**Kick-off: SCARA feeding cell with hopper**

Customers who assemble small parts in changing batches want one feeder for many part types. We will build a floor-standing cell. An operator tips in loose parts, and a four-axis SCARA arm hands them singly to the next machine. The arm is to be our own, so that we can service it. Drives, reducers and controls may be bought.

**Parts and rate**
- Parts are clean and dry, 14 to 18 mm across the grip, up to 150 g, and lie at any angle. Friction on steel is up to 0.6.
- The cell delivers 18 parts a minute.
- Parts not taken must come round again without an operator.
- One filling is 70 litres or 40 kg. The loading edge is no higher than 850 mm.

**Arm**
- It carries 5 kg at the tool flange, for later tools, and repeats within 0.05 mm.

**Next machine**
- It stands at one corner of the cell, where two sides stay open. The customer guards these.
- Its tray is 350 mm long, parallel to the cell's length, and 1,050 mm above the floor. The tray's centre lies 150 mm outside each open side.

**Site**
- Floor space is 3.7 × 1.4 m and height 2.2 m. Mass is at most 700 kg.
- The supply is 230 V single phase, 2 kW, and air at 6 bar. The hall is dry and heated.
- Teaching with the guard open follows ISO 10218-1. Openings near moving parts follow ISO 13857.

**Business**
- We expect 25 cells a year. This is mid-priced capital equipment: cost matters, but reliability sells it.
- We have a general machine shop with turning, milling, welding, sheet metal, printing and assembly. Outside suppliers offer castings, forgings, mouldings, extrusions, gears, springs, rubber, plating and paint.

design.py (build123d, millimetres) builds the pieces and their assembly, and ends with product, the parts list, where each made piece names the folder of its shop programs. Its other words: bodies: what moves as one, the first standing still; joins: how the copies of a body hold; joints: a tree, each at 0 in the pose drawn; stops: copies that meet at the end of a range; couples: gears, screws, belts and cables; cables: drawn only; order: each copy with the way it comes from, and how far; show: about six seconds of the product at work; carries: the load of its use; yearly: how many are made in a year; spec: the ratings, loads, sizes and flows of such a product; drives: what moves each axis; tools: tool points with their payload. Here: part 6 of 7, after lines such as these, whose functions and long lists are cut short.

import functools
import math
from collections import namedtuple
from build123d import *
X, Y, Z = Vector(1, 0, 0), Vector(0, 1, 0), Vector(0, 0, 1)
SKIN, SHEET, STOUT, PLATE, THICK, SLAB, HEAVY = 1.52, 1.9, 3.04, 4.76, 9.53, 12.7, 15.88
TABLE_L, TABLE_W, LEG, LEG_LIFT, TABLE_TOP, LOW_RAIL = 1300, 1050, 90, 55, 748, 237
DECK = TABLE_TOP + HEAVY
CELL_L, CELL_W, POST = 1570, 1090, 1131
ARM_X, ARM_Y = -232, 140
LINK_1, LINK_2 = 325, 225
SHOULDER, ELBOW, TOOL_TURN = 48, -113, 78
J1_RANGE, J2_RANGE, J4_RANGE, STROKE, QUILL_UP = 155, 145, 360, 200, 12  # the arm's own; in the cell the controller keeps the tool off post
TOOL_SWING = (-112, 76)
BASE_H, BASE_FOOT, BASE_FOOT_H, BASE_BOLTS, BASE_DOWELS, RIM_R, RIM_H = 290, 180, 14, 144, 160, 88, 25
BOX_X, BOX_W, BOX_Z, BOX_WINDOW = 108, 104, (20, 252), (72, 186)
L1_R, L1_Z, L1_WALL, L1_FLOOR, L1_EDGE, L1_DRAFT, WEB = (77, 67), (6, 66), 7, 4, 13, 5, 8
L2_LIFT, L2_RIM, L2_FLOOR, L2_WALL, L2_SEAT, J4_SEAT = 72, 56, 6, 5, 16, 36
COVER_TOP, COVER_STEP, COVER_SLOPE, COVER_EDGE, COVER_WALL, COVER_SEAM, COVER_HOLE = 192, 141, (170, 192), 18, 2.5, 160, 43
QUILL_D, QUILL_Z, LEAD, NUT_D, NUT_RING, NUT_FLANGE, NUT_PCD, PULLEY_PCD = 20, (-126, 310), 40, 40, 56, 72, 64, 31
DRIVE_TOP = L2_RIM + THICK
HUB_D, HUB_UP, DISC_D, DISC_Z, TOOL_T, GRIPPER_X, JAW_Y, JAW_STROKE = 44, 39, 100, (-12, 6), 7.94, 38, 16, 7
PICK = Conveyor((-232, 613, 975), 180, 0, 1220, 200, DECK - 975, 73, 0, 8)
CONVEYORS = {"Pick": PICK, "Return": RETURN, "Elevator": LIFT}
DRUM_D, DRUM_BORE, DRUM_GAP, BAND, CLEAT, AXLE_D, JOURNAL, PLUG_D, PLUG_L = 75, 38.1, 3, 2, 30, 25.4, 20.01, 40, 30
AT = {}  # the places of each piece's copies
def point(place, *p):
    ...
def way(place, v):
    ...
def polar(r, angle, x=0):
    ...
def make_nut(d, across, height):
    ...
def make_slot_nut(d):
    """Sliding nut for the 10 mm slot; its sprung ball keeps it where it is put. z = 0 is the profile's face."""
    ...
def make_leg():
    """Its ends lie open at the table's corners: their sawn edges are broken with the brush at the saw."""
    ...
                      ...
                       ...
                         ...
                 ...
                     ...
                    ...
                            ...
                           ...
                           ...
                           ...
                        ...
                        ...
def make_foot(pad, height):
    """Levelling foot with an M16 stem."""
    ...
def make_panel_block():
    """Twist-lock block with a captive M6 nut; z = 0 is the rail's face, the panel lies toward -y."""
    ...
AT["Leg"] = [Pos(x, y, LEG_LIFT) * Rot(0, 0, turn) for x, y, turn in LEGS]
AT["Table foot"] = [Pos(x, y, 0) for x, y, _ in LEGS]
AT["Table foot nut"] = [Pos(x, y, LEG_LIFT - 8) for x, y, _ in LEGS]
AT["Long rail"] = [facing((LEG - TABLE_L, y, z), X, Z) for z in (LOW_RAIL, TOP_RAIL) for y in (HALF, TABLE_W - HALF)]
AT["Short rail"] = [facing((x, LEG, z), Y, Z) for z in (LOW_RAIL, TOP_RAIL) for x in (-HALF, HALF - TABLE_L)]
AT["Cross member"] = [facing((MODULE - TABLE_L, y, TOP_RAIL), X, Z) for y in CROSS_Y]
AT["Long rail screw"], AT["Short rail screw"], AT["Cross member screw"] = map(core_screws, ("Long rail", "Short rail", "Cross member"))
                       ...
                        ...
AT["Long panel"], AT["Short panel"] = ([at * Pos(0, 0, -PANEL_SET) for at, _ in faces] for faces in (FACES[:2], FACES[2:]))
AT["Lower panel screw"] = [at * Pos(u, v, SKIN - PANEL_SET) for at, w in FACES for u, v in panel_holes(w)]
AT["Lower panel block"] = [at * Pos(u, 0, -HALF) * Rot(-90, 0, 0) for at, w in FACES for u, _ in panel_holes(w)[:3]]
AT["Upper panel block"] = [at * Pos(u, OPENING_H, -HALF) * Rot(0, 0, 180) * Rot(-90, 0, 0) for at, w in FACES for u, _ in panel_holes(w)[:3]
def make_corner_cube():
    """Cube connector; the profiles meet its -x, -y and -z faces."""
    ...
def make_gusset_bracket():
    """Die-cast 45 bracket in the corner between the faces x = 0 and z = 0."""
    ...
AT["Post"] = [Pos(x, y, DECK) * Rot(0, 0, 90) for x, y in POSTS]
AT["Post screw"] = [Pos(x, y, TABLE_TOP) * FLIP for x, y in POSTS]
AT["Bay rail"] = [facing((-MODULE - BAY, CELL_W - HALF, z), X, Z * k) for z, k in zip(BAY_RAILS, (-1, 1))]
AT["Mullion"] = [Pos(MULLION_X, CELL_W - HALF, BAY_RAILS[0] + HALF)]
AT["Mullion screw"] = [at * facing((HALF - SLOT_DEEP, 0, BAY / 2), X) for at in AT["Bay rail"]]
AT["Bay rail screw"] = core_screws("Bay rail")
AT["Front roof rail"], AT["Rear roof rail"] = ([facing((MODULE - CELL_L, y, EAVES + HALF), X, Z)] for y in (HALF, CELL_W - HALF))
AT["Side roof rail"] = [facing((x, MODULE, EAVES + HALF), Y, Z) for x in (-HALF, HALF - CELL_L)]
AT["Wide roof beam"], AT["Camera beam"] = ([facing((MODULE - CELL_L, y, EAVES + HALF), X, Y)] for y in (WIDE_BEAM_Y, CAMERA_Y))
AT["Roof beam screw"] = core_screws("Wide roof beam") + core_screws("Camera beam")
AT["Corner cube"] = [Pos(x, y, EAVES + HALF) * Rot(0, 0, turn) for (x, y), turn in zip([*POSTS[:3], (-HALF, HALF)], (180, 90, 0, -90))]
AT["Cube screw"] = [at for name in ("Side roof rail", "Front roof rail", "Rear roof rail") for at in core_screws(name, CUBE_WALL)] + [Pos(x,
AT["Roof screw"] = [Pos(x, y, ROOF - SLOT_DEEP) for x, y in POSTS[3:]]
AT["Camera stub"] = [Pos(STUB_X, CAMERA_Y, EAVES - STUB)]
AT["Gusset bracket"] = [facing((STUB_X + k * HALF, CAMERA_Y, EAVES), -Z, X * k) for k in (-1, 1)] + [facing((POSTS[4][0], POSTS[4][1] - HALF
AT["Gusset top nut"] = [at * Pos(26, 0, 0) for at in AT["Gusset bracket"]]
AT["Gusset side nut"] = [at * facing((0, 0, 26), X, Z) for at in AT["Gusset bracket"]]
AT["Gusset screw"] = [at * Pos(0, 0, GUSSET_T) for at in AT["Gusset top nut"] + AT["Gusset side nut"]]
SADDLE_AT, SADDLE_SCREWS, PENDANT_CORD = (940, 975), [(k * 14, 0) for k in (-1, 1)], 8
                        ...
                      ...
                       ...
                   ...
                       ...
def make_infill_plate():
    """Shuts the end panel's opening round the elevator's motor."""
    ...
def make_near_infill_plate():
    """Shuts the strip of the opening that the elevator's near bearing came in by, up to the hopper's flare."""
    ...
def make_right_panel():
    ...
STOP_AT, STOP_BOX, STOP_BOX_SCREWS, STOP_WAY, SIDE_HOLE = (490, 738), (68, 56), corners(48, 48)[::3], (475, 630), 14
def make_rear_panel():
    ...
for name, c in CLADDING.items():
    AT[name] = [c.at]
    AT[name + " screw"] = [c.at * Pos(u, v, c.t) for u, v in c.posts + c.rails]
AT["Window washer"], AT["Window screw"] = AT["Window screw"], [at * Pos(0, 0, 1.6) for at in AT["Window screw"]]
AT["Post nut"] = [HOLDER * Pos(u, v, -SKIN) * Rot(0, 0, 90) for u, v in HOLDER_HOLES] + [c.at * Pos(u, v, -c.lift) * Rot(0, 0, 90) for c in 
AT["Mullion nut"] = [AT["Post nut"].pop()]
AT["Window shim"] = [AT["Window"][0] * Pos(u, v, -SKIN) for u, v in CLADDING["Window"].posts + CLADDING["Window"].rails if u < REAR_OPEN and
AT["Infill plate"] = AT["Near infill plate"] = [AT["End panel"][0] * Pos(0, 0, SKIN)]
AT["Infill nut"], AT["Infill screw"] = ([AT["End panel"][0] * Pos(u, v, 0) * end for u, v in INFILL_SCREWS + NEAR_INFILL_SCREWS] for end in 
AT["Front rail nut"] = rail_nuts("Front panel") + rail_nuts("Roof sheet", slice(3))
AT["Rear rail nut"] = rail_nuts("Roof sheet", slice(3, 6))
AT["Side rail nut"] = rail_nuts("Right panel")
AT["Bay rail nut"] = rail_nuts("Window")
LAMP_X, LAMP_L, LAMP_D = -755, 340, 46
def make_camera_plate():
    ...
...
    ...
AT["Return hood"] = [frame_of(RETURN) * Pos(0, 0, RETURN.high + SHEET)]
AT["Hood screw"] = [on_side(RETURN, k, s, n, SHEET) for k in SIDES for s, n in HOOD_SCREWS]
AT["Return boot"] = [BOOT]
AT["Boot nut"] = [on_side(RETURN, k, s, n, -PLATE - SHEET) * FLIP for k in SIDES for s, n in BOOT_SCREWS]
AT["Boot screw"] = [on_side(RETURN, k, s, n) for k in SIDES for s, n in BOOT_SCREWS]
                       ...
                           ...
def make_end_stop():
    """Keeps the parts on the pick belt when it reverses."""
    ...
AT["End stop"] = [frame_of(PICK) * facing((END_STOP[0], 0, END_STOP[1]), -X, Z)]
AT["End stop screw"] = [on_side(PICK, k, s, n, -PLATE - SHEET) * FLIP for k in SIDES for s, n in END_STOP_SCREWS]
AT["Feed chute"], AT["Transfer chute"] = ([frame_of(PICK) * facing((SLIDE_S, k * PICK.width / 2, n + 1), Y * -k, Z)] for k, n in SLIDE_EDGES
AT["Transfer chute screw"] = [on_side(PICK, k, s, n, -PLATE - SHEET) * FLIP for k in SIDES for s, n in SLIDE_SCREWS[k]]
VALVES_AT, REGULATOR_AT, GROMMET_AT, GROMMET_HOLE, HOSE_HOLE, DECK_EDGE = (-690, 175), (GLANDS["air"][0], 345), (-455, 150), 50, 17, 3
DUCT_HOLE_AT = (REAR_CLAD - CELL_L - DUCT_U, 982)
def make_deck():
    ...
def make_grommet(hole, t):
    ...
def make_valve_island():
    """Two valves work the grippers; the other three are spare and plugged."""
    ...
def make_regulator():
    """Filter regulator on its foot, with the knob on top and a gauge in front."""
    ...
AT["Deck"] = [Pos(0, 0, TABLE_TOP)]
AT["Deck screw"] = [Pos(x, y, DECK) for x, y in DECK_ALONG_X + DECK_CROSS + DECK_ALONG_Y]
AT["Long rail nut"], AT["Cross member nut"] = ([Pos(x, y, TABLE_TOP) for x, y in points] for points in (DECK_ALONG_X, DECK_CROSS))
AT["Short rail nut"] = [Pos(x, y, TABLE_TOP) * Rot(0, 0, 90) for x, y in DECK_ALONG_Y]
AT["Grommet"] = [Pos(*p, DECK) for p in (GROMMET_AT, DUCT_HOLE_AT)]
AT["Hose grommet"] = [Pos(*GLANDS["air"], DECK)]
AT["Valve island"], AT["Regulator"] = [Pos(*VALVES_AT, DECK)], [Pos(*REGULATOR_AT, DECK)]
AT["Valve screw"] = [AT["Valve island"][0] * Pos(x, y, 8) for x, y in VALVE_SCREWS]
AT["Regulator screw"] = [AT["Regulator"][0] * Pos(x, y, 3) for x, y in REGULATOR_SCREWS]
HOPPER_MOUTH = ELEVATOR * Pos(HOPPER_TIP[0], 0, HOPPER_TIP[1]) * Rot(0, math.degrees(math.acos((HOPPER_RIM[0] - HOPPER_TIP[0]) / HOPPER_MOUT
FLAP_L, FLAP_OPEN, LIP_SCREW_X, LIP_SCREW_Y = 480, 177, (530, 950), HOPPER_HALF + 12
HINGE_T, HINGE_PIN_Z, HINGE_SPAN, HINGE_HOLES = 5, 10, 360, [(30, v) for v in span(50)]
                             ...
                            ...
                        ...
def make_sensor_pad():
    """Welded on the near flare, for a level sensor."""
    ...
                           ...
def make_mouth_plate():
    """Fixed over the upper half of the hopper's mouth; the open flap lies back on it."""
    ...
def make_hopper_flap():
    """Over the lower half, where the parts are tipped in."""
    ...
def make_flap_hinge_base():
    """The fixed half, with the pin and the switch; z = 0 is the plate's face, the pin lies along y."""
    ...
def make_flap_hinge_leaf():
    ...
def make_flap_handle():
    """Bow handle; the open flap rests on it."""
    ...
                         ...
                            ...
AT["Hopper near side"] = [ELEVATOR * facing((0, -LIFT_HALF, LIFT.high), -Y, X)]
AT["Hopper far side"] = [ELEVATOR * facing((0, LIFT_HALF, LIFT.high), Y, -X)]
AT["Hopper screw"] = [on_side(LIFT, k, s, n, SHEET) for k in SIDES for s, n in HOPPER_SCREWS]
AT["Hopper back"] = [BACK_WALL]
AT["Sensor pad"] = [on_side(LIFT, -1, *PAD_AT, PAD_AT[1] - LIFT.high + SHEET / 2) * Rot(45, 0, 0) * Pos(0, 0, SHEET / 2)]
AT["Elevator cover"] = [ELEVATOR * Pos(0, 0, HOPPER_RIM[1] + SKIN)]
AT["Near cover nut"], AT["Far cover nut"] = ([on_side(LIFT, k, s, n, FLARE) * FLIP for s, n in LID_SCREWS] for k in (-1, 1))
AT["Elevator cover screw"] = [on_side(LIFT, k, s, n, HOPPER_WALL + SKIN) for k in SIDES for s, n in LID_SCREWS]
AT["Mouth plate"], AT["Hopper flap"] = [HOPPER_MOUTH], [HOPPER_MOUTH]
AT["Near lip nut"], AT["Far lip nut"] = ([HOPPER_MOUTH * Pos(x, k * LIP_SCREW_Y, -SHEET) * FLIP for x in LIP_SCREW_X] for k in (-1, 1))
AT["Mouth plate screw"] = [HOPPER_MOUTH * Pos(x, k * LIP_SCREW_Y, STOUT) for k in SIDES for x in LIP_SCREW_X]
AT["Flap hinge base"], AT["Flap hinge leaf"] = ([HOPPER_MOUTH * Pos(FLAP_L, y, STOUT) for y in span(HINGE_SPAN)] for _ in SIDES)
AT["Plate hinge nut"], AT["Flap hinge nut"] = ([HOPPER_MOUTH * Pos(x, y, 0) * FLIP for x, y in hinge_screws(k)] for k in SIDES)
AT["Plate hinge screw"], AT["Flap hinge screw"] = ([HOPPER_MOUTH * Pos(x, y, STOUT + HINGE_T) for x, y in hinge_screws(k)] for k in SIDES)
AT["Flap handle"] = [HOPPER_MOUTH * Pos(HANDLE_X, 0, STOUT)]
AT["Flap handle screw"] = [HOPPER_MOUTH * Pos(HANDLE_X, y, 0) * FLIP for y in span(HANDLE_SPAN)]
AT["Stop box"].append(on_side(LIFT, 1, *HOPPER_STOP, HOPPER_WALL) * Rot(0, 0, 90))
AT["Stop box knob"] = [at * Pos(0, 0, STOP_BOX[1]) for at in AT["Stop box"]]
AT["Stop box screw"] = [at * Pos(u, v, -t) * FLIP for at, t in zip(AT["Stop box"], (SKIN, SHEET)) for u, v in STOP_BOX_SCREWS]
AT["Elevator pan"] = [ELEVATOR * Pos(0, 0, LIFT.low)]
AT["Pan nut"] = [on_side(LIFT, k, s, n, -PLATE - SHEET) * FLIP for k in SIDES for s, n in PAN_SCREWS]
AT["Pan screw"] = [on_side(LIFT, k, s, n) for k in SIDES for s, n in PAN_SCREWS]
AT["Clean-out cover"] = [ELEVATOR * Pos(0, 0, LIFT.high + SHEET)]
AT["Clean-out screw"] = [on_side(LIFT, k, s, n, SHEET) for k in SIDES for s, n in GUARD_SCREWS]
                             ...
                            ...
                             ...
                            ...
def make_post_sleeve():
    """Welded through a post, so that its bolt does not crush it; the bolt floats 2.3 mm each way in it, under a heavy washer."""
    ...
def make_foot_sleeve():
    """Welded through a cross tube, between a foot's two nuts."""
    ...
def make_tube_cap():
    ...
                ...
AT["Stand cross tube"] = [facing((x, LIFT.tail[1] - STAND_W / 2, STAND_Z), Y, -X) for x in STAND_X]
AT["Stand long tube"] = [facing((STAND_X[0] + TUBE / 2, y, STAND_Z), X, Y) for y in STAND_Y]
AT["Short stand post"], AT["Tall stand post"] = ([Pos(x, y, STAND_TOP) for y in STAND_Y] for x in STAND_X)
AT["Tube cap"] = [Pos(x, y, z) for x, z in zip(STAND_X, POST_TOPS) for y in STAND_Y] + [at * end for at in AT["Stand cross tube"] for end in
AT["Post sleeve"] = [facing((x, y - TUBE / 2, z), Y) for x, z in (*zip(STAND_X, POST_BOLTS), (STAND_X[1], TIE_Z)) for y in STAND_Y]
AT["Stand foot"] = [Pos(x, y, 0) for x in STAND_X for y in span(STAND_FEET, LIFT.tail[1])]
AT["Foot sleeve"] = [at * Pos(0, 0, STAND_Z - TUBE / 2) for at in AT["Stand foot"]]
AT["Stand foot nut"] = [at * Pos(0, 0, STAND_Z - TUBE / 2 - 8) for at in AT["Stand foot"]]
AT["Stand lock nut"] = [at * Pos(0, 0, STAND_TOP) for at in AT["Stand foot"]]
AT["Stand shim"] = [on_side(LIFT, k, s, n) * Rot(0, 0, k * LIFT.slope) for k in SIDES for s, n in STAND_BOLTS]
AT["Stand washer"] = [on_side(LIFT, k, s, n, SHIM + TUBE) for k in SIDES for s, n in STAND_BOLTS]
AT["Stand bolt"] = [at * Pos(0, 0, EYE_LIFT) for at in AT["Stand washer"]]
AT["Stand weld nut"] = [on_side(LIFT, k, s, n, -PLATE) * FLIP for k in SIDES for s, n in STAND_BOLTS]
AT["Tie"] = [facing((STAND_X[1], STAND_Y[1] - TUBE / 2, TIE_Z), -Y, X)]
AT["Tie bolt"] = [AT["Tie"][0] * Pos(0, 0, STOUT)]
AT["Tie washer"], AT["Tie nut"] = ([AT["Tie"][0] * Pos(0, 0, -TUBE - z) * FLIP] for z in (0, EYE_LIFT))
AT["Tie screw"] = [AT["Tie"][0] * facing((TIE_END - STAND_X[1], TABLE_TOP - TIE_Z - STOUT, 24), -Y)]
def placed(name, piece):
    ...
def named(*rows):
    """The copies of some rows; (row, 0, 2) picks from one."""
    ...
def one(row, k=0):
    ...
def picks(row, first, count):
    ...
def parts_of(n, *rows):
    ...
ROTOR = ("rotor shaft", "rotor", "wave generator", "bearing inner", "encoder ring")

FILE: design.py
BODIES = {
    "frame": [],
    "hopper flap": named("Hopper flap", "Flap hinge leaf", "Flap hinge nut", "Flap hinge screw", "Flap handle", "Flap handle screw"),
    "first link": named("First link", "Shoulder cap", "Elbow cap", "Link cap screw", "Link dog", "Link dog screw", "Link clip", "Link clip screw", "Tube mouth", "Tube mouth screw", "First link lug", "First link earth screw")
    + [c for n in MOTORS for c in parts_of(n, "flexspline", "output seal", "output screw", "cable tube")],
    "second link": named("Second link", "Second link lug", "Second link earth screw", "Harness anchor", "J2 buffer", "Drive plate", "Drive plate dowel", "Drive plate diamond pin", "Drive plate screw", "Motor cover", "Nose cover", "Cover screw", "Insert", "Arm board", "Arm board screw", "Motor plug", "Motor plug screw", "User connector",
                         "User connector screw", "Release button", "Release button nut", "Cover air nut", "Cover elbow", "Spline nut housing", "Spline nut screw", "Screw nut housing", "Screw nut screw")
    + parts_of("J2", "motor housing", "motor cap", "stator", "circular spline", "bearing outer", "wave spring", "shaft seal", "O-ring", "encoder", "tube guide", "encoder screw", "cap screw", "reducer screw", "flange screw")
    + [c for n in ("J3", "J4") for c in parts_of(n, "motor plate", "plate screw", "servo", "servo screw", "belt")],
    **{f"{n} rotor": parts_of(n, *ROTOR) for n in MOTORS},
    **{f"{n} rotor": parts_of(n, "servo shaft", "motor pulley", "set screw") for n in ("J3", "J4")},
    **{n.lower(): named(n, n + " pulley", n + " pulley screw", ("Quill buffer", k)) for k, n in enumerate(("Screw nut", "Spline nut"))},
    "quill": named("Quill", "Upper collar", "Lower collar", "Circlip", "Collar screw", "Tool hub", "Hub set screw", "Hub dowel", "Tool bar", "Tool bar screw", "Gripper", "Gripper dowel", "Gripper screw", "Gripper elbow"),
    **{f"jaw {k + 1}": named(("Jaw", k), ("Finger", k), picks("Finger screw", 2 * k, 2)) for k in range(4)},
    **{f"{n.lower()} drive": parts_of(n, "drive drum", "drive stub", "plain stub", "key", "head inner", "hollow shaft") for n in CONVEYORS},
    **{f"{n.lower()} idler": parts_of(n, "idler drum", "idler outer") for n in CONVEYORS},
}


def axis(name, kind, on, moves, place, along=Z, **more):
    return {"name": name, "type": kind, "on": on, "moves": moves, "at": point(place, 0, 0, 0), "axis": way(place, along), **more}


JOINTS = [
    axis("J1", "hinge", "frame", "first link", FIRST, range=[-J1_RANGE - SHOULDER, J1_RANGE - SHOULDER]),
    axis("J2", "hinge", "first link", "second link", SECOND, range=[-J2_RANGE - ELBOW, J2_RANGE - ELBOW]),
    axis("J4", "hinge", "second link", "spline nut", QUILL, range=[-J4_RANGE - TOOL_TURN, J4_RANGE - TOOL_TURN]),
    axis("J3", "slide", "spline nut", "quill", QUILL, range=list(J3_ENDS)),  # from buffer to buffer
    axis("J1 rotor", "hinge", "frame", "J1 rotor", MOTORS["J1"][1]),
    axis("J2 rotor", "hinge", "second link", "J2 rotor", MOTORS["J2"][1]),
    axis("screw nut", "hinge", "second link", "screw nut", QUILL * Pos(0, 0, DRIVE_TOP)),
    axis("hopper flap", "hinge", "frame", "hopper flap", HOPPER_MOUTH * Pos(FLAP_L, 0, STOUT + HINGE_PIN_Z), Y, range=[0, FLAP_OPEN]),  # opened by hand
    *(axis(f"{n} rotor", "hinge", "second link", f"{n} rotor", AT[f"{n} servo"][0]) for n in ("J3", "J4")),
    *(axis(f"jaw {k + 1}", "slide", "quill", f"jaw {k + 1}", at * Pos(-6, 0, -11), Y * (2 * (k % 2) - 1), range=[0, JAW_STROKE]) for k, at in enumerate(AT["Jaw"])),
    *(axis(f"{n.lower()} {end}", "hinge", "frame", f"{n.lower()} {end}", frame_of(c) * Pos(s, 0, 0), Y * drive_side(c)) for n, c in CONVEYORS.items() for end, s in (("drive", c.length), ("idler", 0))),
]
COUPLES = [
    *({"follows": f"{n} rotor", "drive": n, "ratio": -j.ratio, "between": parts_of(n, "wave generator", "flexspline"), "unit": True} for n, (j, _) in MOTORS.items()),
    # the screw nut also turns with J4, so that the quill keeps its height; only its share of J3 is coupled
    {"follows": "screw nut", "drive": "J3", "ratio": -360 / LEAD, "between": named("Screw nut", "Quill"), "unit": True},
    {"follows": "J3 rotor", "drive": "screw nut", "between": named("J3 motor pulley", "Screw nut pulley"), "belt": one("J3 belt")},
    {"follows": "J4 rotor", "drive": "J4", "between": named("J4 motor pulley", "Spline nut pulley"), "belt": one("J4 belt")},
    *({"follows": f"{n.lower()} idler", "drive": f"{n.lower()} drive", "between": parts_of(n, "idler drum", "drive drum"), "belt": one(f"{n} belt")} for n in CONVEYORS),
]
DRIVES = [
    {"joint": "J1", "by": parts_of("J1", "stator", "rotor"), "rated": 70, "peak": 150, "speed": 375},
    {"joint": "J2", "by": parts_of("J2", "stator", "rotor"), "rated": 24, "peak": 56, "speed": 600},
    {"joint": "J3", "by": parts_of("J3", "servo", "servo shaft"), "rated": 170, "peak": 500, "speed": 2000, "brake": True, "with": "J4"},
    {"joint": "J4", "by": parts_of("J4", "servo", "servo shaft"), "rated": 3.4, "peak": 10, "speed": 2400, "brake": True},
    *({"joint": f"jaw {k + 1}", "by": named(("Gripper", k // 2), ("Jaw", k)), "rated": 34, "peak": 45, "speed": 100} for k in range(4)),
    *({"joint": f"{n.lower()} drive", "by": parts_of(n, "gearmotor", "hollow shaft"), "rated": rated, "peak": 1.6 * rated, "speed": speed} for n, rated, speed in (("Pick", 9, 330), ("Return", 20, 168), ("Elevator", 20, 168))),
]
STOPS = [*({"joint": "J3", "at": J3_ENDS[k], "between": named(collar, ("Quill buffer", k))} for k, collar in enumerate(("Upper collar", "Lower collar"))),
         *({"joint": f"jaw {k + 1}", "at": end, "between": named(("Jaw", k), ("Gripper", k // 2))} for k in range(4) for end in (0, JAW_STROKE)),
         {"joint": "hopper flap", "at": 0, "between": named("Hopper flap", "Hopper far side")}]

# ---------------------------------------------------------------- cables and hoses

BLACK, GREY, BLUE_HOSE, EARTH = "black rubber", "grey plastic", "blue plastic", "green plastic"
WORLD, LOW_LANE, WIRE_BOW, COIL_R, COIL_PITCH = Pos(0, 0, 0), 238, 160, 13.5, 7
REAR_LANES = [polar(16.5, a * 360 / 11 - 90) for a in range(11)] + [(-5, 0), (5, 0)]  # in the rear grommet
COIL_PATHS = [[(92, 84, 138), (118, 90, 40), (142, 86, -35), (155, 92, -72)], [(126, 80, 132), (152, 80, 40), (174, 76, -35), (188, 74, -72)]]


def leg(body, place, *points):
    return [(body, Vector(point(place, *p))) for p in points]


def fixed(*points, place=WORLD):
    return leg("frame", place, *points)


def knot(body, p, along):
    return [body, [round(v, 2) for v in p], [round(v, 4) for v in along.normalized()]]


def cable(d, finish, knots):
    """A run through (body, corner) pairs, each corner rounded; a corner in a tight place is ((body, radius), corner)."""
    runs = [b - a for (_, a), (_, b) in zip(knots, knots[1:])]
    bites = [0, *(math.tan(math.radians(a.get_angle(b)) / 2) for a, b in zip(runs, runs[1:])), 0]
    through_ = [knot(*knots[0], runs[0])]
    for k, (body, p) in enumerate(knots[1:-1], 1):
        r = min(10 * d, *((runs[i].length - 1) / max(bites[i] + bites[i + 1], 0.01) for i in (k - 1, k)))
        body, r = body if isinstance(body, tuple) else (body, r)
        through_ += [knot(body, p + run.normalized() * (side * r * bites[k]), run) for side, run in ((-1, runs[k - 1]), (1, runs[k]))][bites[k] < 0.01:]
    return {"d": d, "finish": finish, "through": through_ + [knot(*knots[-1], runs[-1])]}


def terminal(name, k=0, side=1, u=0):
    """A terminal on the upper or lower shoulder of a unit on the rails, and the point in front of it where its wire turns."""
    _, h, d = DEVICES[name][:3]
    return fixed((u, 0.4 * h * side, 0.7 * d), (u, 0.4 * h * side, WIRE_BOW), place=AT[name][k])


def controller_plug(u, v):
    return fixed((u, v, CONTROLLER[2]), (u, v, WIRE_BOW), place=AT["Robot controller"][0])


def bent(name, *points):
    """Corners at the least radius that the cable bears."""
    return leg(("frame", 3.2 * ENTRY_LANES[name]), WORLD, *points)


def entry(source, name, z):
    """From a terminal down through the cable entry frame, to the height z under the cabinet."""
    x, y, top = point(ENTRY_FRAME, *LANE_AT[name], ENTRY[2])
    return source + bent(name, (x, y, top + 3.6 * ENTRY_LANES[name]), (x, y, z))


def lead(name, finish, knots):
    return cable(ENTRY_LANES[name], finish, knots)


def to_grommet(source, name, lane, top):
    """Over the table's floor and up through the deck, beside the pedestal."""
    run, x, y = entry(source, name, LOW_LANE), GROMMET_AT[0] + lane[0], GROMMET_AT[1] + lane[1]
    return run + fixed((-950, run[-1][1].Y, LOW_LANE), (x, y, LOW_LANE), (x, y, top))


def rear_grommet(source, name, k, top):
    """Under the cabinet to its rear side, and up through the deck."""
    (u, v), (x, y) = REAR_LANES[k], DUCT_HOLE_AT
    run = entry(source, name, LOW_LANE - v)
    return run + bent(name, (x + u, run[-1][1].Y, LOW_LANE - v), (x + u, y + v, LOW_LANE - v)) + fixed((x + u, y + v, top))


def up_duct(source, name, k, top):
    """Through the rear grommet, up the trunking and out of it."""
    x, y = DUCT_HOLE_AT[0] + 10 * (k % 3 - 1), CELL_W - 34 + 9 * (k // 3)
    return rear_grommet(source, name, (9, 11, 2, 8, 12, 3, 7, 5, 4)[k], DECK + 40) + fixed((x, y, DECK + 140), (x, y, top), (x, CELL_W - 110, top))


def fuse(k):
    """One of the protector's eight channels."""
    return terminal("Protector", 0, 1 - 2 * (k // 4), 10 * (k % 4) - 12)


def lug(row, k, *onward):
    return on(row, (23, 0, 2.5), (42, 0, 2.5), *onward, k=k)


def stop_gland(box, k, length):
    return on("Stop box", *((30 * k - 15, -STOP_BOX[0] / 2 - 20 - v, 26) for v in (0, length)), k=box)

def switch_gland(k, z):
    x, y, top = point(MAIN_SWITCH, 36 * k - 18, -SWITCH[1] / 2 - 24, 34)
    return fixed((x, y, top), (x, y, z))


def floor_coil(x, y, r, turns):
    """Spare cable on the floor, from the top turn down."""
    return [(("frame", 0.9 * r), Vector(x, y, PENDANT_CORD * (0.6 + 1.1 * (turns - k / 8))) + Vector(*polar(r / math.cos(math.pi / 8), 45 * k - 90))) for k in range(8 * turns + 1)]


def on(row, *points, body="frame", k=0):
    return leg(body, AT[row][k], *points)


def from_socket(k, y, z, *stations):
    """From the back of a base socket, inward to each x."""
    return fixed(*((x, y, BOX_Z0 + SOCKETS[k][1] + z) for x in (13 - BOX_X, *stations)), place=BASE)


# The arm's harness is held at three places only: the clip in the base, the clip over J1 and the anchor over J2. It is laid untwisted with both joints at mid-travel,
# and lies loose and greased between them: J1 twists 510 mm of it, with a loop in the base, and J2 470 mm, with a bow in the first link. At the ends of the ranges that is 310 degrees a metre.
J1_FREE, J2_FREE, LOOP_R, BOW_R = 510, 470, 26, 80
J1_LOOP = [(0, 0, 52), (0, 0, 20), (50, BASE_CLIP[1], 20), (50, *BASE_CLIP[1:]), (BASE_CLIP[0] - 5, *BASE_CLIP[1:])]  # the middle of the bundle, from under the tube to the clip
J2_BOW = [(70, 0, 47.5), (100, 0, 47.5), (175, 32, 36), (262, 0, 23.5), (LINK_1, 0, 23.5), (LINK_1, 0, 60)]


def along_bundle(lane, body, place, middle, radii, axes, turn, twist):
    """The knots of one lane of the harness. At the start its two axes stand turned by turn; twist is in degrees a millimetre."""
    spine = cable(0, BLACK, [((body, r) if r else body, Vector(point(place, *p))) for p, r in zip(middle, (0, *radii, 0))])["through"]
    axes, knots, (last, heading) = [Vector(way(place, a)) for a in axes], [], map(Vector, spine[0][1:])
    for _, p, along in spine:
        p, along = Vector(p), Vector(along)
        axes = [a - (heading + along) * (a.dot(along) / (1 + heading.dot(along))) for a in axes]
        turn, last, heading = turn + twist * (p - last).length, p, along
        u, v, _ = Vector(*lane[1]).rotate(Axis.Z, turn)
        knots.append(knot(body, p + axes[0] * u + axes[1] * v, along))
    return knots


def lead_in(d, corners_, first):
    """Corners that end in line with a knot."""
    body, p, along = first
    return cable(d, BLACK, corners_ + [(body, Vector(p) - Vector(along) * 3.2 * d / 2), (body, Vector(p))])["through"][:-1]


def through_j1(lane, before, after=()):
    """Through the base's clip, round the loop, up the tube and through the first link's clip."""
    d, (u, v) = lane
    rise, turn = {POWER_LANE: 14.2, SIGNAL_LANE: 14.2, EARTH_LANE: 10.9}.get(lane, 8.5), SHOULDER * (1 - (BASE_H + J1_SEAT + WEB - J1_LOOP[0][2]) / J1_FREE)
    loop = [[body, p, [-c for c in along]] for body, p, along in along_bundle(lane, "frame", BASE, J1_LOOP, [LOOP_R] * 3, (X, Y), turn, -SHOULDER / J1_FREE)][::-1]
    bend = leg("first link", WEBS[0], (u, v, -30)) + leg(("first link", 3.05 * d), WEBS[0], (u, v, rise)) + leg("first link", WEBS[0], (38, v, rise))
    return lead_in(d, before, loop[0]) + loop + cable(d, BLACK, bend + list(after))["through"][1:]


def through_j2(lane, top, after):
    """Along the first link's bow, up the tube and through the anchor to the height top."""
    d, (u, v) = lane
    bow = along_bundle(lane, "first link", FIRST, J2_BOW, [BOW_R] * 3 + [LOOP_R], (-Z, Y), ELBOW * (J2_BOW[0][0] - CLIP_SCREW[0]) / J2_FREE, ELBOW / J2_FREE)
    held = leg("second link", SECOND, (u, v, ANCHOR_Z), (u, v, ANCHOR_Z + ANCHOR[1] - 1), (u, v, top))
    return bow + [knot(*held[0], Z)] + cable(d, BLACK, held[1:] + after)["through"]


def arm_run(lane, finish, before, top, after):
    return {"d": lane[0], "finish": finish, "through": through_j1(lane, before) + through_j2(lane, top, after)}


def arm_lug(row, body, *onward, k=0):
    return on(row, (16, 0, 2.1), *onward, body=body, k=k)


def bonding_cores():
    d = EARTH_LANE[0]
    down = arm_lug("Second link lug", "second link", (28, 0, 2.1), (42, 0, 23), (56, 0, 23), (56, 0, 128))[::-1]
    upper = through_j2(EARTH_LANE, L2_FLOOR + 128, down)
    lower = through_j1(EARTH_LANE, from_socket(0, 0, -10, -84), arm_lug("First link lug", "first link", (26, 0, 2.1), (40, 0, 10.9), (64, 0, 10.9), (64, -L1_LUGS[0][1], 10.9))[::-1])
    return [cable(d, EARTH, from_socket(0, 9, -3, -78) + arm_lug("Base lug", "frame", (26, 0, 2.1), (26, 0, 30))[::-1]), {"d": d, "finish": EARTH, "through": lower},
            {"d": d, "finish": EARTH, "through": cable(d, EARTH, arm_lug("First link lug", "first link", (24, 0, 2.1), (36, -4, 9), (46, -10, 9), k=1))["through"] + upper}]


def in_head(row, *points):
    return on(row, *points, body="second link")


def board_plug(name, drop=26, pin=0):
    u, v = ARM_PLUGS[name]
    return in_head("Arm board", (u, v + pin, BOARD_T), (u, v + pin, BOARD_T + drop))


def motor_plug(k, drop):
    return in_head("Motor plug", (0, 9 * k - 13.5, MOTOR_PLUG_H), (0, 9 * k - 13.5, MOTOR_PLUG_H + drop))


def stator_lead(n, body, x, radius):
    """In through the hole in the motor's barrel."""
    j, at = MOTORS[n]
    return leg((body, radius), at, (x, 0, rear(j) + LEAD_HOLE)) + leg(body, at, (END_TURNS - j.stator / 2, 0, rear(j) + LEAD_HOLE))


def servo_plug(n, servo, z):
    return in_head(f"{n} servo", *((x, servo[0] / 2 + 5, servo[1] - z) for x in (-34 - 40 * (servo is J3_SERVO), -9)))


def arm_hose(k):
    """From a fitting in the base's connector plate to one under the cover."""
    u, z, (x, y), top = -AIR_PORTS[k][0], BOX_Z0 + AIR_PORTS[k][1], HOSE_PORTS[k], 140 + 5 * (k % 2)
    down = fixed((BULKHEAD[1] - STOUT - BOX_X, u, z), (-68, u, z), (-74, BASE_CLIP[1] + u / 3, 130), (-74, BASE_CLIP[1] + u / 4, BASE_CLIP[2] - 4), place=BASE)
    return arm_run(HOSE_LANES[k], BLUE_HOSE, down, top, in_head("Second link", (34, 0.9 * y, top), (62, 1.2 * y, top), (x, 1.1 * y, top), (x, y, COVER_TOP - BULKHEAD[1])))


def valve_hose(k):
    u, v = 36 - 18 * (k // 2), 14 * (2 * (k % 2) - 1)
    return cable(4, BLACK, on("Valve island", (u, v, 76), (u, v, 150)) + fixed((-560 - 8 * k, ARM_Y + 30, 1000)) + on("Base air fitting", (0, 0, 120), (0, 0, 13), k=k))


def coiled_hose(k):
    """From an elbow on the cover, down the head's flank in a coil, to an elbow on a gripper."""
    side = math.copysign(1, HOSE_PORTS[k][1])
    spine = Edge.make_spline([Vector(x, side * y, z) for x, y, z in COIL_PATHS[k % 2]])
    quarters, coil = 4 * round(spine.length / COIL_PITCH) + 2, []
    for q in range(quarters + 1):
        along = spine % (q / quarters)
        out = (X - along * along.X).normalized().rotate(Axis((0, 0, 0), along), -90 * side * (q + 1))
        heading = out.cross(along) * (side * 2 * math.pi * COIL_R) + along * COIL_PITCH
        coil.append((Vector(point(SECOND, *(spine @ (q / quarters) + out * COIL_R))), Vector(way(SECOND, heading)).normalized()))
    (first, into), (last, out_of) = coil[0], coil[-1]
    mouth = [(ELBOW_OUT + x, 0, ELBOW_UP) for x in (-2, 22)]
    head = on("Cover elbow", *mouth, body="second link", k=k) + [("second link", p) for p in (first - into * 20 + Z * 34, first - into * 20, first)]
    tail = [("second link", p) for p in (last, last + out_of * 22)] + on("Gripper elbow", (ELBOW_OUT + 34, 0, ELBOW_UP), mouth[0], body="quill", k=k)
    return {"d": 4, "finish": BLACK, "through": cable(4, BLACK, head)["through"] + [knot("second link", *c) for c in coil[1:-1]] + cable(4, BLACK, tail)["through"]}


# 230 V 16 A from the mains cord through the lockable main switch and the isolator's breaker: by a 6 A breaker, the power supply;
#   through both contactors, the robot controller's drivers and, by a second 6 A breaker, the inverters.
# 24 V 10 A from the power supply, always on, by the protector's channels: 4 A robot controller (its logic, the pendant and the brakes); 2 A each safety relay with the contactors,
#   PLC with sensor box and valves, backlight; 1 A each Ethernet switch with fan, lamp, camera, touch panel.
# 5 V 1 A from the robot controller: encoders, which the battery board keeps alive.
# J1 to J4 motors (8, 5, 8 and 3 A at their peak): the controller's four drivers, by the power cable, the base's power socket and the motor plug.
# J1 to J4 encoders (a data pair each), J3 and J4 brakes, release button, user connector: the controller's inputs and brake output, by the signal cable, the signal socket and the arm board.
# In the arm the power cable is 12 and the signal cable 16 ETFE cores in a braid; their crimped contacts are latched into the plugs after threading.
# Pick, return and elevator motors: an inverter each. Pick encoder, sensor box with the start and halt buttons: PLC inputs. Camera, touch panel: Ethernet switch.
# Safety relay, two channels each: the pendant's stop, its enabling switches and its mode key, passed through the controller as dry contacts; the stops at the hopper and the rear wall, in series; the site guard's socket; the switches in the hopper flap's hinges, a channel each, by four more cores of the stops' cable.
#   Its outputs: the two contactors; the inverters' safe torque off; the controller's stop and teach inputs.
#   Key at auto: all runs while the guard is shut. Key at teach: the guard may be open, the belts have no torque, and the arm is jogged from the pendant alone, at 250 mm/s at most, while an enabling switch is held half-way in (ISO 10218-1).
#   A stop, a turn of the key, the guard opened in auto, or an enabling switch let go or squeezed in teach has the drives brake, and drops both contactors 0.5 s later; the third push button resets it.
#   The release button works while the drives are off.
#   The hopper's flap, when opened, has the inverters brake the belts in 0.1 s, and takes their torque 0.2 s after it opens; the arm goes on, and the third push button gives the belts back once the flap is shut.
# Earth: from the cord to the backplate, on to the cabinet's cover and the deck, and from there to each lower panel; the frame and the conveyors are screwed to the deck; each motor by a core of its cable.
#   In the arm, from the power socket's leading contact to the base's connector plate, by a 1.5 mm2 bonding core through J1 to the first link, and by another through J2 to the second; the lugs lie on bare metal.
# The leads to the motor cover and the panels are drawn without their service loops, the wires in the cabinet without their trunking, and all without their ties
# Air, 6 bar: coupling plug, regulator, valve island, four hoses through the arm, four coiled hoses to the grippers.
JUMPERS = [(6, BLACK, ("Isolator", 0, 1, 14), ("Breaker", 0, -1)), (6, BLACK, ("Breaker", 0, 1), ("Power supply", 0, -1, 15)), (7, BLACK, ("Isolator", 0, 1, -12), ("Contactor", 0, 1, 10)),
           (7, BLACK, ("Contactor", 0, -1), ("Contactor", 1, 1)), (6, BLACK, ("Contactor", 1, -1, -8), ("Breaker", 1, 1)), (6, BLACK, ("Breaker", 1, -1), ("Inverter", 0, 1, 22)),
           *((6, BLACK, ("Inverter", k, 1, 8), ("Inverter", k + 1, 1, 22)) for k in range(2)), *((4, GREY, ("Cell PLC", 0, 1, 10 * k + 12), ("Inverter", k, 1, -18)) for k in range(3)),
           (5, GREY, ("Power supply", 0, 1), ("Protector", 0, 1, -20)), *((4, GREY, ("Safety relay", 0, 1, 8 * k + 10), ("Contactor", k, 1, -14)) for k in range(2)),
           (4, GREY, ("Safety relay", 0, -1, -19), ("Inverter", 0, 1, -28)), *((4, GREY, ("Inverter", k, 1, -6), ("Inverter", k + 1, 1, -28)) for k in range(2)),  # safe torque off
           (4, GREY, ("Safety relay", 0, -1, 18), ("Cell PLC", 0, 1, -24)), (5, GREY, ("Cell PLC", 0, -1, -20), ("Ethernet switch", 0, -1, 8))]
CABLES = [
    cable(CORD_D, BLACK, on("Mains plug", (0, 0, 0)) + fixed((-1100, TABLE_W + 34, PLUG_R)) + switch_gland(1, PLUG_R)[::-1]),

    lead("mains", BLACK, entry(on("Isolator", (7, -41, 37), (7, -76, 37), (7, -76, WIRE_BOW)), "mains", 80) + fixed((-1130, 1030, 80), (-1150, TABLE_W + 34, 80)) + switch_gland(0, 80)[::-1]),
    cable(4, EARTH, lug("Backplate lug", 0, (42, 0, 50)) + on("Isolator", (22, -58, 50), (22, -41, 50))),
    lead("earth", EARTH, entry(lug("Backplate lug", 1, (42, 0, WIRE_BOW)), "earth", LOW_LANE) + lug("Deck lug", 3, (80, 0, TABLE_TOP - LOW_LANE))[::-1]),
    cable(4, EARTH, lug("Backplate lug", 2, (42, 0, 120)) + lug("Panel lug", 3, (42, 0, 60))[::-1]),
    *(cable(4, EARTH, lug("Panel lug", k, (75, 0, 100)) + lug("Deck lug", k, (70, 0, 40))[::-1]) for k in range(3)),
    cable(8, BLUE_HOSE, on("Air plug", (0, 0, 0)) + fixed((*GLANDS["air"], AIR_PLUG_R), (*GLANDS["air"], DECK + 74)) + on("Regulator", (0, 20, 74))),
    *(cable(d, finish, terminal(*a) + terminal(*b)[::-1]) for d, finish, a, b in JUMPERS),
    *(cable(d, finish, source + controller_plug(-150, v)[::-1]) for d, finish, source, v in
      ((8, BLACK, terminal("Contactor", 1, -1, 12), 10), (5, GREY, fuse(0), 135), (5, GREY, terminal("Safety relay", 0, 1, -2), 110), (5, GREY, terminal("Ethernet switch", 0, 1, 7), -20),
       (5, GREY, terminal("Safety relay", 0, 1, -8), 85), (4, GREY, terminal("Safety relay", 0, 1, 4), 60))),  # the last two: enabling switches and mode key in, stop and teach out
    *(cable(4, GREY, fuse(k) + terminal(*to)[::-1]) for k, to in ((4, ("Safety relay", 0, 1, -14)), (1, ("Cell PLC", 0, 1, -36)), (2, ("Ethernet switch", 0, 1, -5)))),
    cable(3, BLACK, terminal("Ethernet switch", 0, 1, 1) + on("Fan", (-52, -52, 75), (-52, -52, 38))),
    lead("guard", GREY, entry(terminal("Safety relay", 0, -1, 8), "guard", FLOOR)[:-1] + on("Guard socket", (0, 0, -12))),
    *(lead(name, finish, to_grommet(controller_plug(u, 20), name, (lane, 0), 880) + fixed((x, ARM_Y, 990)) + on(row, (0, 0, out), (0, 0, 66)))
      for row, name, finish, u, lane, x, out in (("Base socket", "robot power", BLACK, 30, -12, -520, 175), ("Signal socket", "robot signal", GREY, -30, 12, -480, 135))),
    lead("valves", BLACK, to_grommet(terminal("Cell PLC", 0, -1, 36), "valves", (0, -15), 830) + on("Valve island", (0, -110, 50), (0, -80, 19), (0, -30, 19))),
    cable(8, BLUE_HOSE, on("Regulator", (0, -20, 74), (0, -70, 74)) + on("Valve island", (130, 20, 19), (46, 20, 19))),
    *map(valve_hose, range(4)),
    lead("pick motor", BLACK, rear_grommet(terminal("Inverter", 0, -1), "pick motor", 10, 957) + on("Pick gearmotor", (240, 18, 120), (170, 18, 120))),
    lead("pick encoder", BLACK, rear_grommet(terminal("Cell PLC", 0, -1, 12), "pick encoder", 6, 900) + on("Pick gearmotor", (310, 30, 48), (252, 30, 48))),
    lead("backlight", BLACK, rear_grommet(fuse(5), "backlight", 1, 830) + fixed((-1000, 745, 880))
         + fixed(*((BACKLIGHT_WAY[0], y, BACKLIGHT_WAY[1]) for y in (-156, -40)), place=frame_of(PICK)) + on("Backlight", (165, 0, -16), (125, 0, -16))),
    lead("return motor", BLACK, rear_grommet(terminal("Inverter", 1, -1), "return motor", 0, 880) + fixed((-860, 745, 900), (-860, 745, 1085)) + on("Return gearmotor", (290, 18, 120), (170, 18, 120))),
    lead("elevator motor", BLACK, up_duct(terminal("Inverter", 2, -1), "elevator motor", 0, 1530) + fixed((-1400, 950, 1530)) + on("Elevator gearmotor", (104, 18, 240), (104, 18, 136))),
    lead("IO box", GREY, up_duct(terminal("Cell PLC", 0, -1), "IO box", 1, 1490)[:-1] + fixed((DUCT_HOLE_AT[0], CELL_W - 80, 1490)) + on("IO box", (90, 0, 80), (90, 0, 34))),
    *(cable(4, BLACK, on("IO box", (18 - 36 * k, 0, 34), (18 - 36 * k, 0, 70)) + on("Contact block", (0, 0, 70), (0, 0, 40), k=k + 1)) for k in range(2)),
    lead("reset", BLACK, up_duct(terminal("Safety relay", 0, -1, -2), "reset", 2, 1510) + on("Contact block", (0, 0, 100), (0, 0, 40))),
    lead("stop", GREY, up_duct(terminal("Safety relay", 0, -1, -12), "stop", 3, 1394)[:-1] + bent("stop", (DUCT_HOLE_AT[0] - 10, CELL_W - 70, 1394), *(point(AT["Stop grommet"][0], 0, 0, z) for z in (-70, 26)))
         + stop_gland(0, 0, 0)[:1]),
    cable(5, GREY, stop_gland(0, 1, 40) + fixed((-CELL_L - 30, CELL_W + 28, 1400), (-CELL_L - 40, 770, 1500)) + stop_gland(1, 0, 700)[::-1]),
    cable(4, GREY, on("Flap hinge base", (6, 40, 5)) + on("Flap hinge base", (6, -40, 5), k=1)),
    cable(4, GREY, on("Flap hinge base", (6, 40, 5), k=1) + fixed((FLAP_L + 6, 330, STOUT + 5), (930, 330, STOUT + 5), place=HOPPER_MOUTH) + stop_gland(1, 1, 60)[::-1]),
    lead("panel data", GREY, up_duct(terminal("Ethernet switch", 0, -1), "panel data", 4, 1580) + on("Operator panel", (15, -10, -110), (15, -10, -46))),
    lead("panel power", BLACK, up_duct(fuse(6), "panel power", 5, 1560) + on("Operator panel", (15, -36, -100), (15, -36, -46))),
    lead("lamp", BLACK, up_duct(fuse(3), "lamp", 6, 1830) + on("Lamp", (-LAMP_L / 2 - 90, 0, 26), (-LAMP_L / 2, 0, 26))),
    lead("camera data", BLACK, up_duct(terminal("Ethernet switch", 0, -1, -8), "camera data", 7, 1840) + fixed((-900, 1000, 1885), (-340, 1000, 1885), (-340, 598, 1885)) + on("Camera", (-158, 12, 28), (-98, 12, 28))),
    lead("camera power", BLACK, up_duct(fuse(7), "camera power", 8, 1825) + fixed((-900, 990, 1878), (-350, 990, 1878), (-350, 598, 1878)) + on("Camera", (-62, 110, 28), (-62, 60, 28))),
    lead("pendant", GREY, entry(controller_plug(90, 20), "pendant", 50) + floor_coil(-600, 600, 170, 3) + fixed((-200, 860, 160), (12, 860, 160), (12, 940, 165), (12, 980, 260), (12, 972, 700), (12, 970, 800))
         + on("Cable saddle", *((0, v, PENDANT_CORD / 2 + 1.5) for v in (-70, 55))) + on("Pendant", (-82, -36, 18), (-82, 4, 18))),
    cable(5, BLACK, from_socket(0, 6, 5, -75) + stator_lead("J1", "frame", -75, 17)),
    cable(4, GREY, from_socket(1, 5, -4, -30) + on("J1 encoder", (*ENCODER_LEAD, -90), (*ENCODER_LEAD, -ENCODER_H))),
    cable(3, GREY, from_socket(1, 4, 6, -74) + on("Battery board", (*BATTERY_PLUG, 29), (*BATTERY_PLUG, BOARD_T))),
    arm_run(POWER_LANE, BLACK, from_socket(0, -7, -6, -83), 141, motor_plug(1, 18)[::-1]),
    arm_run(SIGNAL_LANE, GREY, from_socket(1, -3, 6, -83), 141, board_plug("signal", 18)[::-1]),
    *bonding_cores(),
    cable(4, BLACK, motor_plug(2, 24) + in_head("J2 stator", (-54, 0, -105)) + stator_lead("J2", "second link", -54, 14)),
    cable(4, GREY, board_plug("J2 encoder", 28) + in_head("J2 encoder", (*ENCODER_LEAD, -36), (*ENCODER_LEAD, -ENCODER_H))),
    *(cable(4, BLACK, motor_plug(k, 26) + servo_plug(n, servo, 37)) for k, n, servo in ((0, "J3", J3_SERVO), (3, "J4", J4_SERVO))),
    *(cable(3, GREY, board_plug(f"{n} encoder", 30) + servo_plug(n, servo, 29)) for n, servo in (("J3", J3_SERVO), ("J4", J4_SERVO))),
    *(cable(1.6, BLACK, board_plug("release", 20 + 2 * k, k) + in_head("Release button", (3 * k, 0, -32), (3 * k, 0, -16))) for k in (-1, 1)),
    cable(3, GREY, board_plug("user") + in_head("User connector", (-6, 0, -36), (-6, 0, -8))),
    *map(arm_hose, range(4)),
    *map(coiled_hose, range(4)),
]


def reach(x, y, angle, hand):
    """The joint values that bring the quill over a point, with the tool bar at an angle and the elbow bent to one hand (1 or -1); J4 keeps within the tool's swing."""
    dx, dy = x - ARM_X, y - ARM_Y
    elbow = hand * math.acos((dx * dx + dy * dy - LINK_1 ** 2 - LINK_2 ** 2) / (2 * LINK_1 * LINK_2))
    shoulder = math.atan2(dy, dx) - math.atan2(LINK_2 * math.sin(elbow), LINK_1 + LINK_2 * math.cos(elbow))
    j1, j2 = round(math.degrees(shoulder)), round(math.degrees(elbow))
    return {"J1": j1 - SHOULDER, "J2": j2 - ELBOW, "J4": min(TOOL_SWING[0] + (angle - j1 - j2 - TOOL_TURN - TOOL_SWING[0]) % 360, TOOL_SWING[1])}


FINGER_REACH = GRIPPER_X + GRIPPER_L + FINGER_L - 5
PICK_DEPTH = round(PICK.tail[2] + BELT_R + BAND + 7 - point(AT["Finger"][0], 0, 0, -FINGER_DROP)[2])


def pick(gripper, x, heading):
    """The gripper points along heading, across the belt, so that the other one comes down beside it; pointed away from J1, a gripper reaches 684 mm, past the lit window's far corner."""
    dx, dy = polar(FINGER_REACH, heading)
    jaws = {f"jaw {2 * gripper + k}": JAW_STROKE - 3 for k in (1, 2)}
    return [{"move": reach(x - dx, PICK.tail[1] - dy, heading - 180 * gripper, 1), "seconds": 0.9}, {"move": {"J3": PICK_DEPTH}, "seconds": 0.35}, {"move": jaws, "seconds": 0.2}, {"move": {"J3": 0}, "seconds": 0.3}]


SHOW = [
    {"move": {"elevator drive": 200, "return drive": 200, "pick drive": 400}, "seconds": 0.8, "steady": True},
    *pick(0, -500, 140),
    *pick(1, -420, 90),
    {"move": {**reach(180, -120, 0, -1), "elevator drive": 400, "return drive": 400, "pick drive": 800}, "seconds": 1.2},
    {"move": {"J3": -170}, "seconds": 0.4},
    {"move": {f"jaw {k + 1}": 0 for k in range(4)}, "seconds": 0.2},
    {"move": {"J1": 0, "J2": 0, "J3": 0, "J4": 0}, "seconds": 0.9},
]

if __name__ == "__main__":
    assembly = Compound(children=[
        *placed("Leg", make_leg()),  # Leg
        *placed("Long rail", make_long_rail()),  # Long rail
        *placed("Short rail", make_short_rail()),  # Short rail
        *placed("Cross member", make_cross_member()),  # Cross member
        *placed("Post", make_post()),  # Post
        *placed("Bay rail", make_bay_rail()),  # Bay rail
        *placed("Mullion", make_mullion()),  # Mullion
        *placed("Front roof rail", make_front_roof_rail()),  # Front roof rail
        *placed("Rear roof rail", make_rear_roof_rail()),  # Rear roof rail
        *placed("Side roof rail", make_side_roof_rail()),  # Side roof rail
        *placed("Wide roof beam", make_wide_roof_beam()),  # Wide roof beam
        *placed("Camera beam", make_camera_beam()),  # Camera beam
        *placed("Camera stub", make_camera_stub()),  # Camera stub
        *placed("Deck", make_deck()),  # Deck
        *placed("Long panel", make_long_panel()),  # Long panel
        *placed("Short panel", make_short_panel()),  # Short panel
        *placed("Front panel", make_front_panel()),  # Front panel
        *placed("Right panel", make_right_panel()),  # Right panel
        *placed("End panel", make_end_panel()),  # End panel

        *placed("Infill plate", make_infill_plate()),  # Infill plate
        *placed("Near infill plate", make_near_infill_plate()),  # Near infill plate
        *placed("Rear panel", make_rear_panel()),  # Rear panel
        *placed("Sill panel", make_sill_panel()),  # Sill panel
        *placed("Roof sheet", make_roof_sheet()),  # Roof sheet
        *placed("Floor sheet", make_floor_sheet()),  # Floor sheet
        *placed("Window", make_window()),  # Window
        *placed("Camera plate", make_camera_plate()),  # Camera plate
        *placed("Pendant holder", make_pendant_holder()),  # Pendant holder
        *placed("Cabinet shell", make_cabinet_shell()),  # Cabinet shell
        *placed("Cabinet side", make_cabinet_side()),  # Cabinet side
        *placed("Cabinet cover", make_cabinet_cover()),  # Cabinet cover
        *placed("Backplate", make_backplate()),  # Backplate
        *placed("Pedestal foot", make_pedestal_foot()),  # Pedestal foot
        *placed("Pedestal column", make_pedestal_column()),  # Pedestal column
        *placed("Pedestal top", make_pedestal_top()),  # Pedestal top
        *placed("Pedestal gusset", make_pedestal_gusset()),  # Pedestal gusset
        *placed("Base", make_base()),  # Base
        *placed("Connector plate", make_connector_plate()),  # Connector plate
        *placed("Harness bracket", make_harness_bracket()),  # Harness bracket
        *placed("Dust ring", make_dust_ring()),  # Dust ring
        *placed("Battery board", make_battery_board()),  # Battery board
        *placed("Arm board", make_arm_board()),  # Arm board
        *placed("J1 motor housing", make_j1_motor_housing()),  # J1 motor housing
        *placed("J1 motor cap", make_j1_motor_cap()),  # J1 motor cap
        *placed("J1 rotor shaft", make_j1_rotor_shaft()),  # J1 rotor shaft
        *placed("J1 cable tube", make_j1_cable_tube()),  # J1 cable tube
        *placed("J2 motor housing", make_j2_motor_housing()),  # J2 motor housing
        *placed("J2 motor cap", make_j2_motor_cap()),  # J2 motor cap
        *placed("J2 rotor shaft", make_j2_rotor_shaft()),  # J2 rotor shaft
        *placed("J2 cable tube", make_j2_cable_tube()),  # J2 cable tube
        *placed("Tube guide", make_tube_guide()),  # Tube guide
        *placed("First link", make_first_link()),  # First link
        *placed("Shoulder cap", make_shoulder_cap()),  # Shoulder cap
        *placed("Elbow cap", make_elbow_cap()),  # Elbow cap
        *placed("Tube mouth", make_tube_mouth()),  # Tube mouth
        *placed("Stop dog", make_stop_dog()),  # Stop dog
        *placed("Stop buffer", make_stop_buffer()),  # Stop buffer
        *placed("Quill buffer", make_quill_buffer()),  # Quill buffer
        *placed("Second link", make_second_link()),  # Second link
        *placed("Drive plate", make_drive_plate()),  # Drive plate
        *placed("Motor cover", make_motor_cover()),  # Motor cover
        *placed("Nose cover", make_nose_cover()),  # Nose cover
        *placed("J3 motor plate", make_j3_motor_plate()),  # J3 motor plate
        *placed("J4 motor plate", make_j4_motor_plate()),  # J4 motor plate
        *placed("Screw nut pulley", make_screw_nut_pulley()),  # Screw nut pulley
        *placed("Spline nut pulley", make_spline_nut_pulley()),  # Spline nut pulley
        *placed("Tool hub", make_tool_hub()),  # Tool hub
        *placed("Tool bar", make_tool_bar()),  # Tool bar
        *placed("Finger", make_finger()),  # Finger
        *placed("Pick near side", make_pick_near_side()),  # Pick near side
        *placed("Pick far side", make_pick_far_side()),  # Pick far side
        *placed("Return side", make_return_side()),  # Return side
        *placed("Elevator side", make_elevator_side()),  # Elevator side
        *placed("Pick bed", make_pick_bed()),  # Pick bed
        *placed("Return bed", make_return_bed()),  # Return bed
        *placed("Elevator bed", make_elevator_bed()),  # Elevator bed
        *placed("Idler drum", make_idler_drum()),  # Idler drum
        *placed("Wide idler drum", make_wide_idler_drum()),  # Wide idler drum
        *placed("Drive drum", make_drive_drum()),  # Drive drum
        *placed("Wide drive drum", make_wide_drive_drum()),  # Wide drive drum
        *placed("Idler axle", make_idler_axle()),  # Idler axle
        *placed("Wide idler axle", make_wide_idler_axle()),  # Wide idler axle
        *placed("Drive stub", make_drive_stub()),  # Drive stub
        *placed("Plain stub", make_plain_stub()),  # Plain stub
        *placed("Bearing housing", make_bearing_housing()),  # Bearing housing
        *placed("Take-up lug", make_take_up_lug()),  # Take-up lug
        *placed("Angle bracket", make_angle_bracket()),  # Angle bracket
        *placed("Stay", make_stay()),  # Stay
        *placed("Guide rail", make_guide_rail()),  # Guide rail
        *placed("Chute front", make_chute_front()),  # Chute front
        *placed("Chute cheek", make_chute_cheek()),  # Chute cheek
        *placed("Chute floor", make_chute_floor()),  # Chute floor
        *placed("Return boot", make_return_boot()),  # Return boot
        *placed("Return hood", make_return_hood()),  # Return hood
        *placed("Hopper near side", make_hopper_near_side()),  # Hopper near side
        *placed("Hopper far side", make_hopper_far_side()),  # Hopper far side
        *placed("Hopper back", make_hopper_back()),  # Hopper back
        *placed("Sensor pad", make_sensor_pad()),  # Sensor pad
        *placed("Elevator cover", make_elevator_cover()),  # Elevator cover
        *placed("Mouth plate", make_mouth_plate()),  # Mouth plate
        *placed("Hopper flap", make_hopper_flap()),  # Hopper flap
        *placed("Elevator pan", make_elevator_pan()),  # Elevator pan
        *placed("Clean-out cover", make_clean_out_cover()),  # Clean-out cover
        *placed("Feed chute", make_feed_chute()),  # Feed chute
        *placed("Transfer chute", make_transfer_chute()),  # Transfer chute
        *placed("End stop", make_end_stop()),  # End stop
        *placed("Stand cross tube", make_stand_cross_tube()),  # Stand cross tube
        *placed("Stand long tube", make_stand_long_tube()),  # Stand long tube
        *placed("Short stand post", make_short_stand_post()),  # Short stand post
        *placed("Tall stand post", make_tall_stand_post()),  # Tall stand post
        *placed("Post sleeve", make_post_sleeve()),  # Post sleeve
        *placed("Foot sleeve", make_foot_sleeve()),  # Foot sleeve
        *placed("Tube cap", make_tube_cap()),  # Tube cap
        *placed("Tie", make_tie()),  # Tie
        *placed("Table foot", make_foot(80, 110)),  # Table foot
        *placed("Stand foot", make_foot(100, 210)),  # Stand foot
        *placed("Panel block", make_panel_block()),  # Panel block
        *placed("Corner cube", make_corner_cube()),  # Corner cube
        *placed("Gusset bracket", make_gusset_bracket()),  # Gusset bracket
        *placed("Slot nut M6", make_slot_nut(6)),  # Slot nut M6
        *placed("Slot nut M8", make_slot_nut(8)),  # Slot nut M8
        *placed("Camera", make_camera()),  # Camera
        *placed("Camera face", make_camera_face()),  # Camera face
        *placed("Lens", make_lens()),  # Lens
        *placed("Lamp", make_lamp()),  # Lamp
        *placed("Operator panel", make_operator_panel()),  # Operator panel
        *placed("Push button", make_push_button()),  # Push button
        *placed("Contact block", make_contact_block()),  # Contact block
        *placed("IO box", make_io_box()),  # IO box
        *placed("Cable duct", make_cable_duct()),  # Cable duct
        *placed("Pendant", make_pendant()),  # Pendant
        *placed("Pendant screen", make_pendant_screen()),  # Pendant screen
        *placed("Stop button", make_stop_button()),  # Stop button
        *placed("Key switch", make_key_switch()),  # Key switch
        *placed("Enabling switch", make_enabling_switch()),  # Enabling switch
        *placed("Stop box", make_stop_box()),  # Stop box
        *placed("Stop box knob", make_stop_button()),  # Stop box knob
        *placed("Flap hinge base", make_flap_hinge_base()),  # Flap hinge base
        *placed("Flap hinge leaf", make_flap_hinge_leaf()),  # Flap hinge leaf
        *placed("Flap handle", make_flap_handle()),  # Flap handle
        *placed("Main switch", make_main_switch()),  # Main switch
        *placed("Switch handle", make_switch_handle()),  # Switch handle
        *placed("Guard socket", make_guard_socket()),  # Guard socket
        *placed("Entry frame", make_entry_frame()),  # Entry frame
        *placed("Robot controller", make_robot_controller()),  # Robot controller
        *placed("DIN rail", make_din_rail()),  # DIN rail
        *placed("Isolator", make_device("Isolator")),  # Isolator
        *placed("Breaker", make_device("Breaker")),  # Breaker
        *placed("Power supply", make_device("Power supply")),  # Power supply
        *placed("Protector", make_device("Protector")),  # Protector
        *placed("Safety relay", make_device("Safety relay")),  # Safety relay
        *placed("Contactor", make_device("Contactor")),  # Contactor
        *placed("Cell PLC", make_device("Cell PLC")),  # Cell PLC
        *placed("Ethernet switch", make_device("Ethernet switch")),  # Ethernet switch
        *placed("Inverter", make_device("Inverter")),  # Inverter
        *placed("Cable saddle", make_cable_saddle()),  # Cable saddle
        *placed("Gland", make_gland()),  # Gland
        *placed("Gland nut", make_nut(GLAND_THREAD, 26, 5)),  # Gland nut
        *placed("Air plug", make_air_plug()),  # Air plug
        *placed("Hose grommet", make_grommet(HOSE_HOLE, HEAVY)),  # Hose grommet
        *placed("Earth lug", make_earth_lug()),  # Earth lug
        *placed("Fan", make_fan()),  # Fan
        *placed("Side grommet", make_grommet(SIDE_HOLE, PLATE)),  # Side grommet
        *placed("Grommet", make_grommet(GROMMET_HOLE, HEAVY)),  # Grommet
        *placed("Valve island", make_valve_island()),  # Valve island
        *placed("Regulator", make_regulator()),  # Regulator
        *placed("Base socket", make_base_socket(SOCKET_THREADS[0])),  # Base socket
        *placed("Socket nut", make_nut(SOCKET_THREADS[0], 34, 5)),  # Socket nut
        *placed("Signal socket", make_base_socket(SOCKET_THREADS[1])),  # Signal socket
        *placed("Signal socket nut", make_nut(SOCKET_THREADS[1], 26, 5)),  # Signal socket nut
        *placed("Arm earth lug", make_arm_lug()),  # Arm earth lug
        *placed("Air fitting", make_air_fitting()),  # Air fitting
        *placed("Cover elbow", make_elbow_fitting(*BULKHEAD)),  # Cover elbow
        *placed("Bulkhead nut", make_nut(8, 11, 3)),  # Bulkhead nut
        *placed("Gripper elbow", make_elbow_fitting(5, 4)),  # Gripper elbow
        *placed("Motor plug", make_motor_plug()),  # Motor plug
        *placed("Mains plug", make_mains_plug()),  # Mains plug
        *placed("User connector", make_user_connector()),  # User connector
        *placed("Release button", make_release_button()),  # Release button
        *placed("Release button nut", make_nut(12, 15, 3)),  # Release button nut
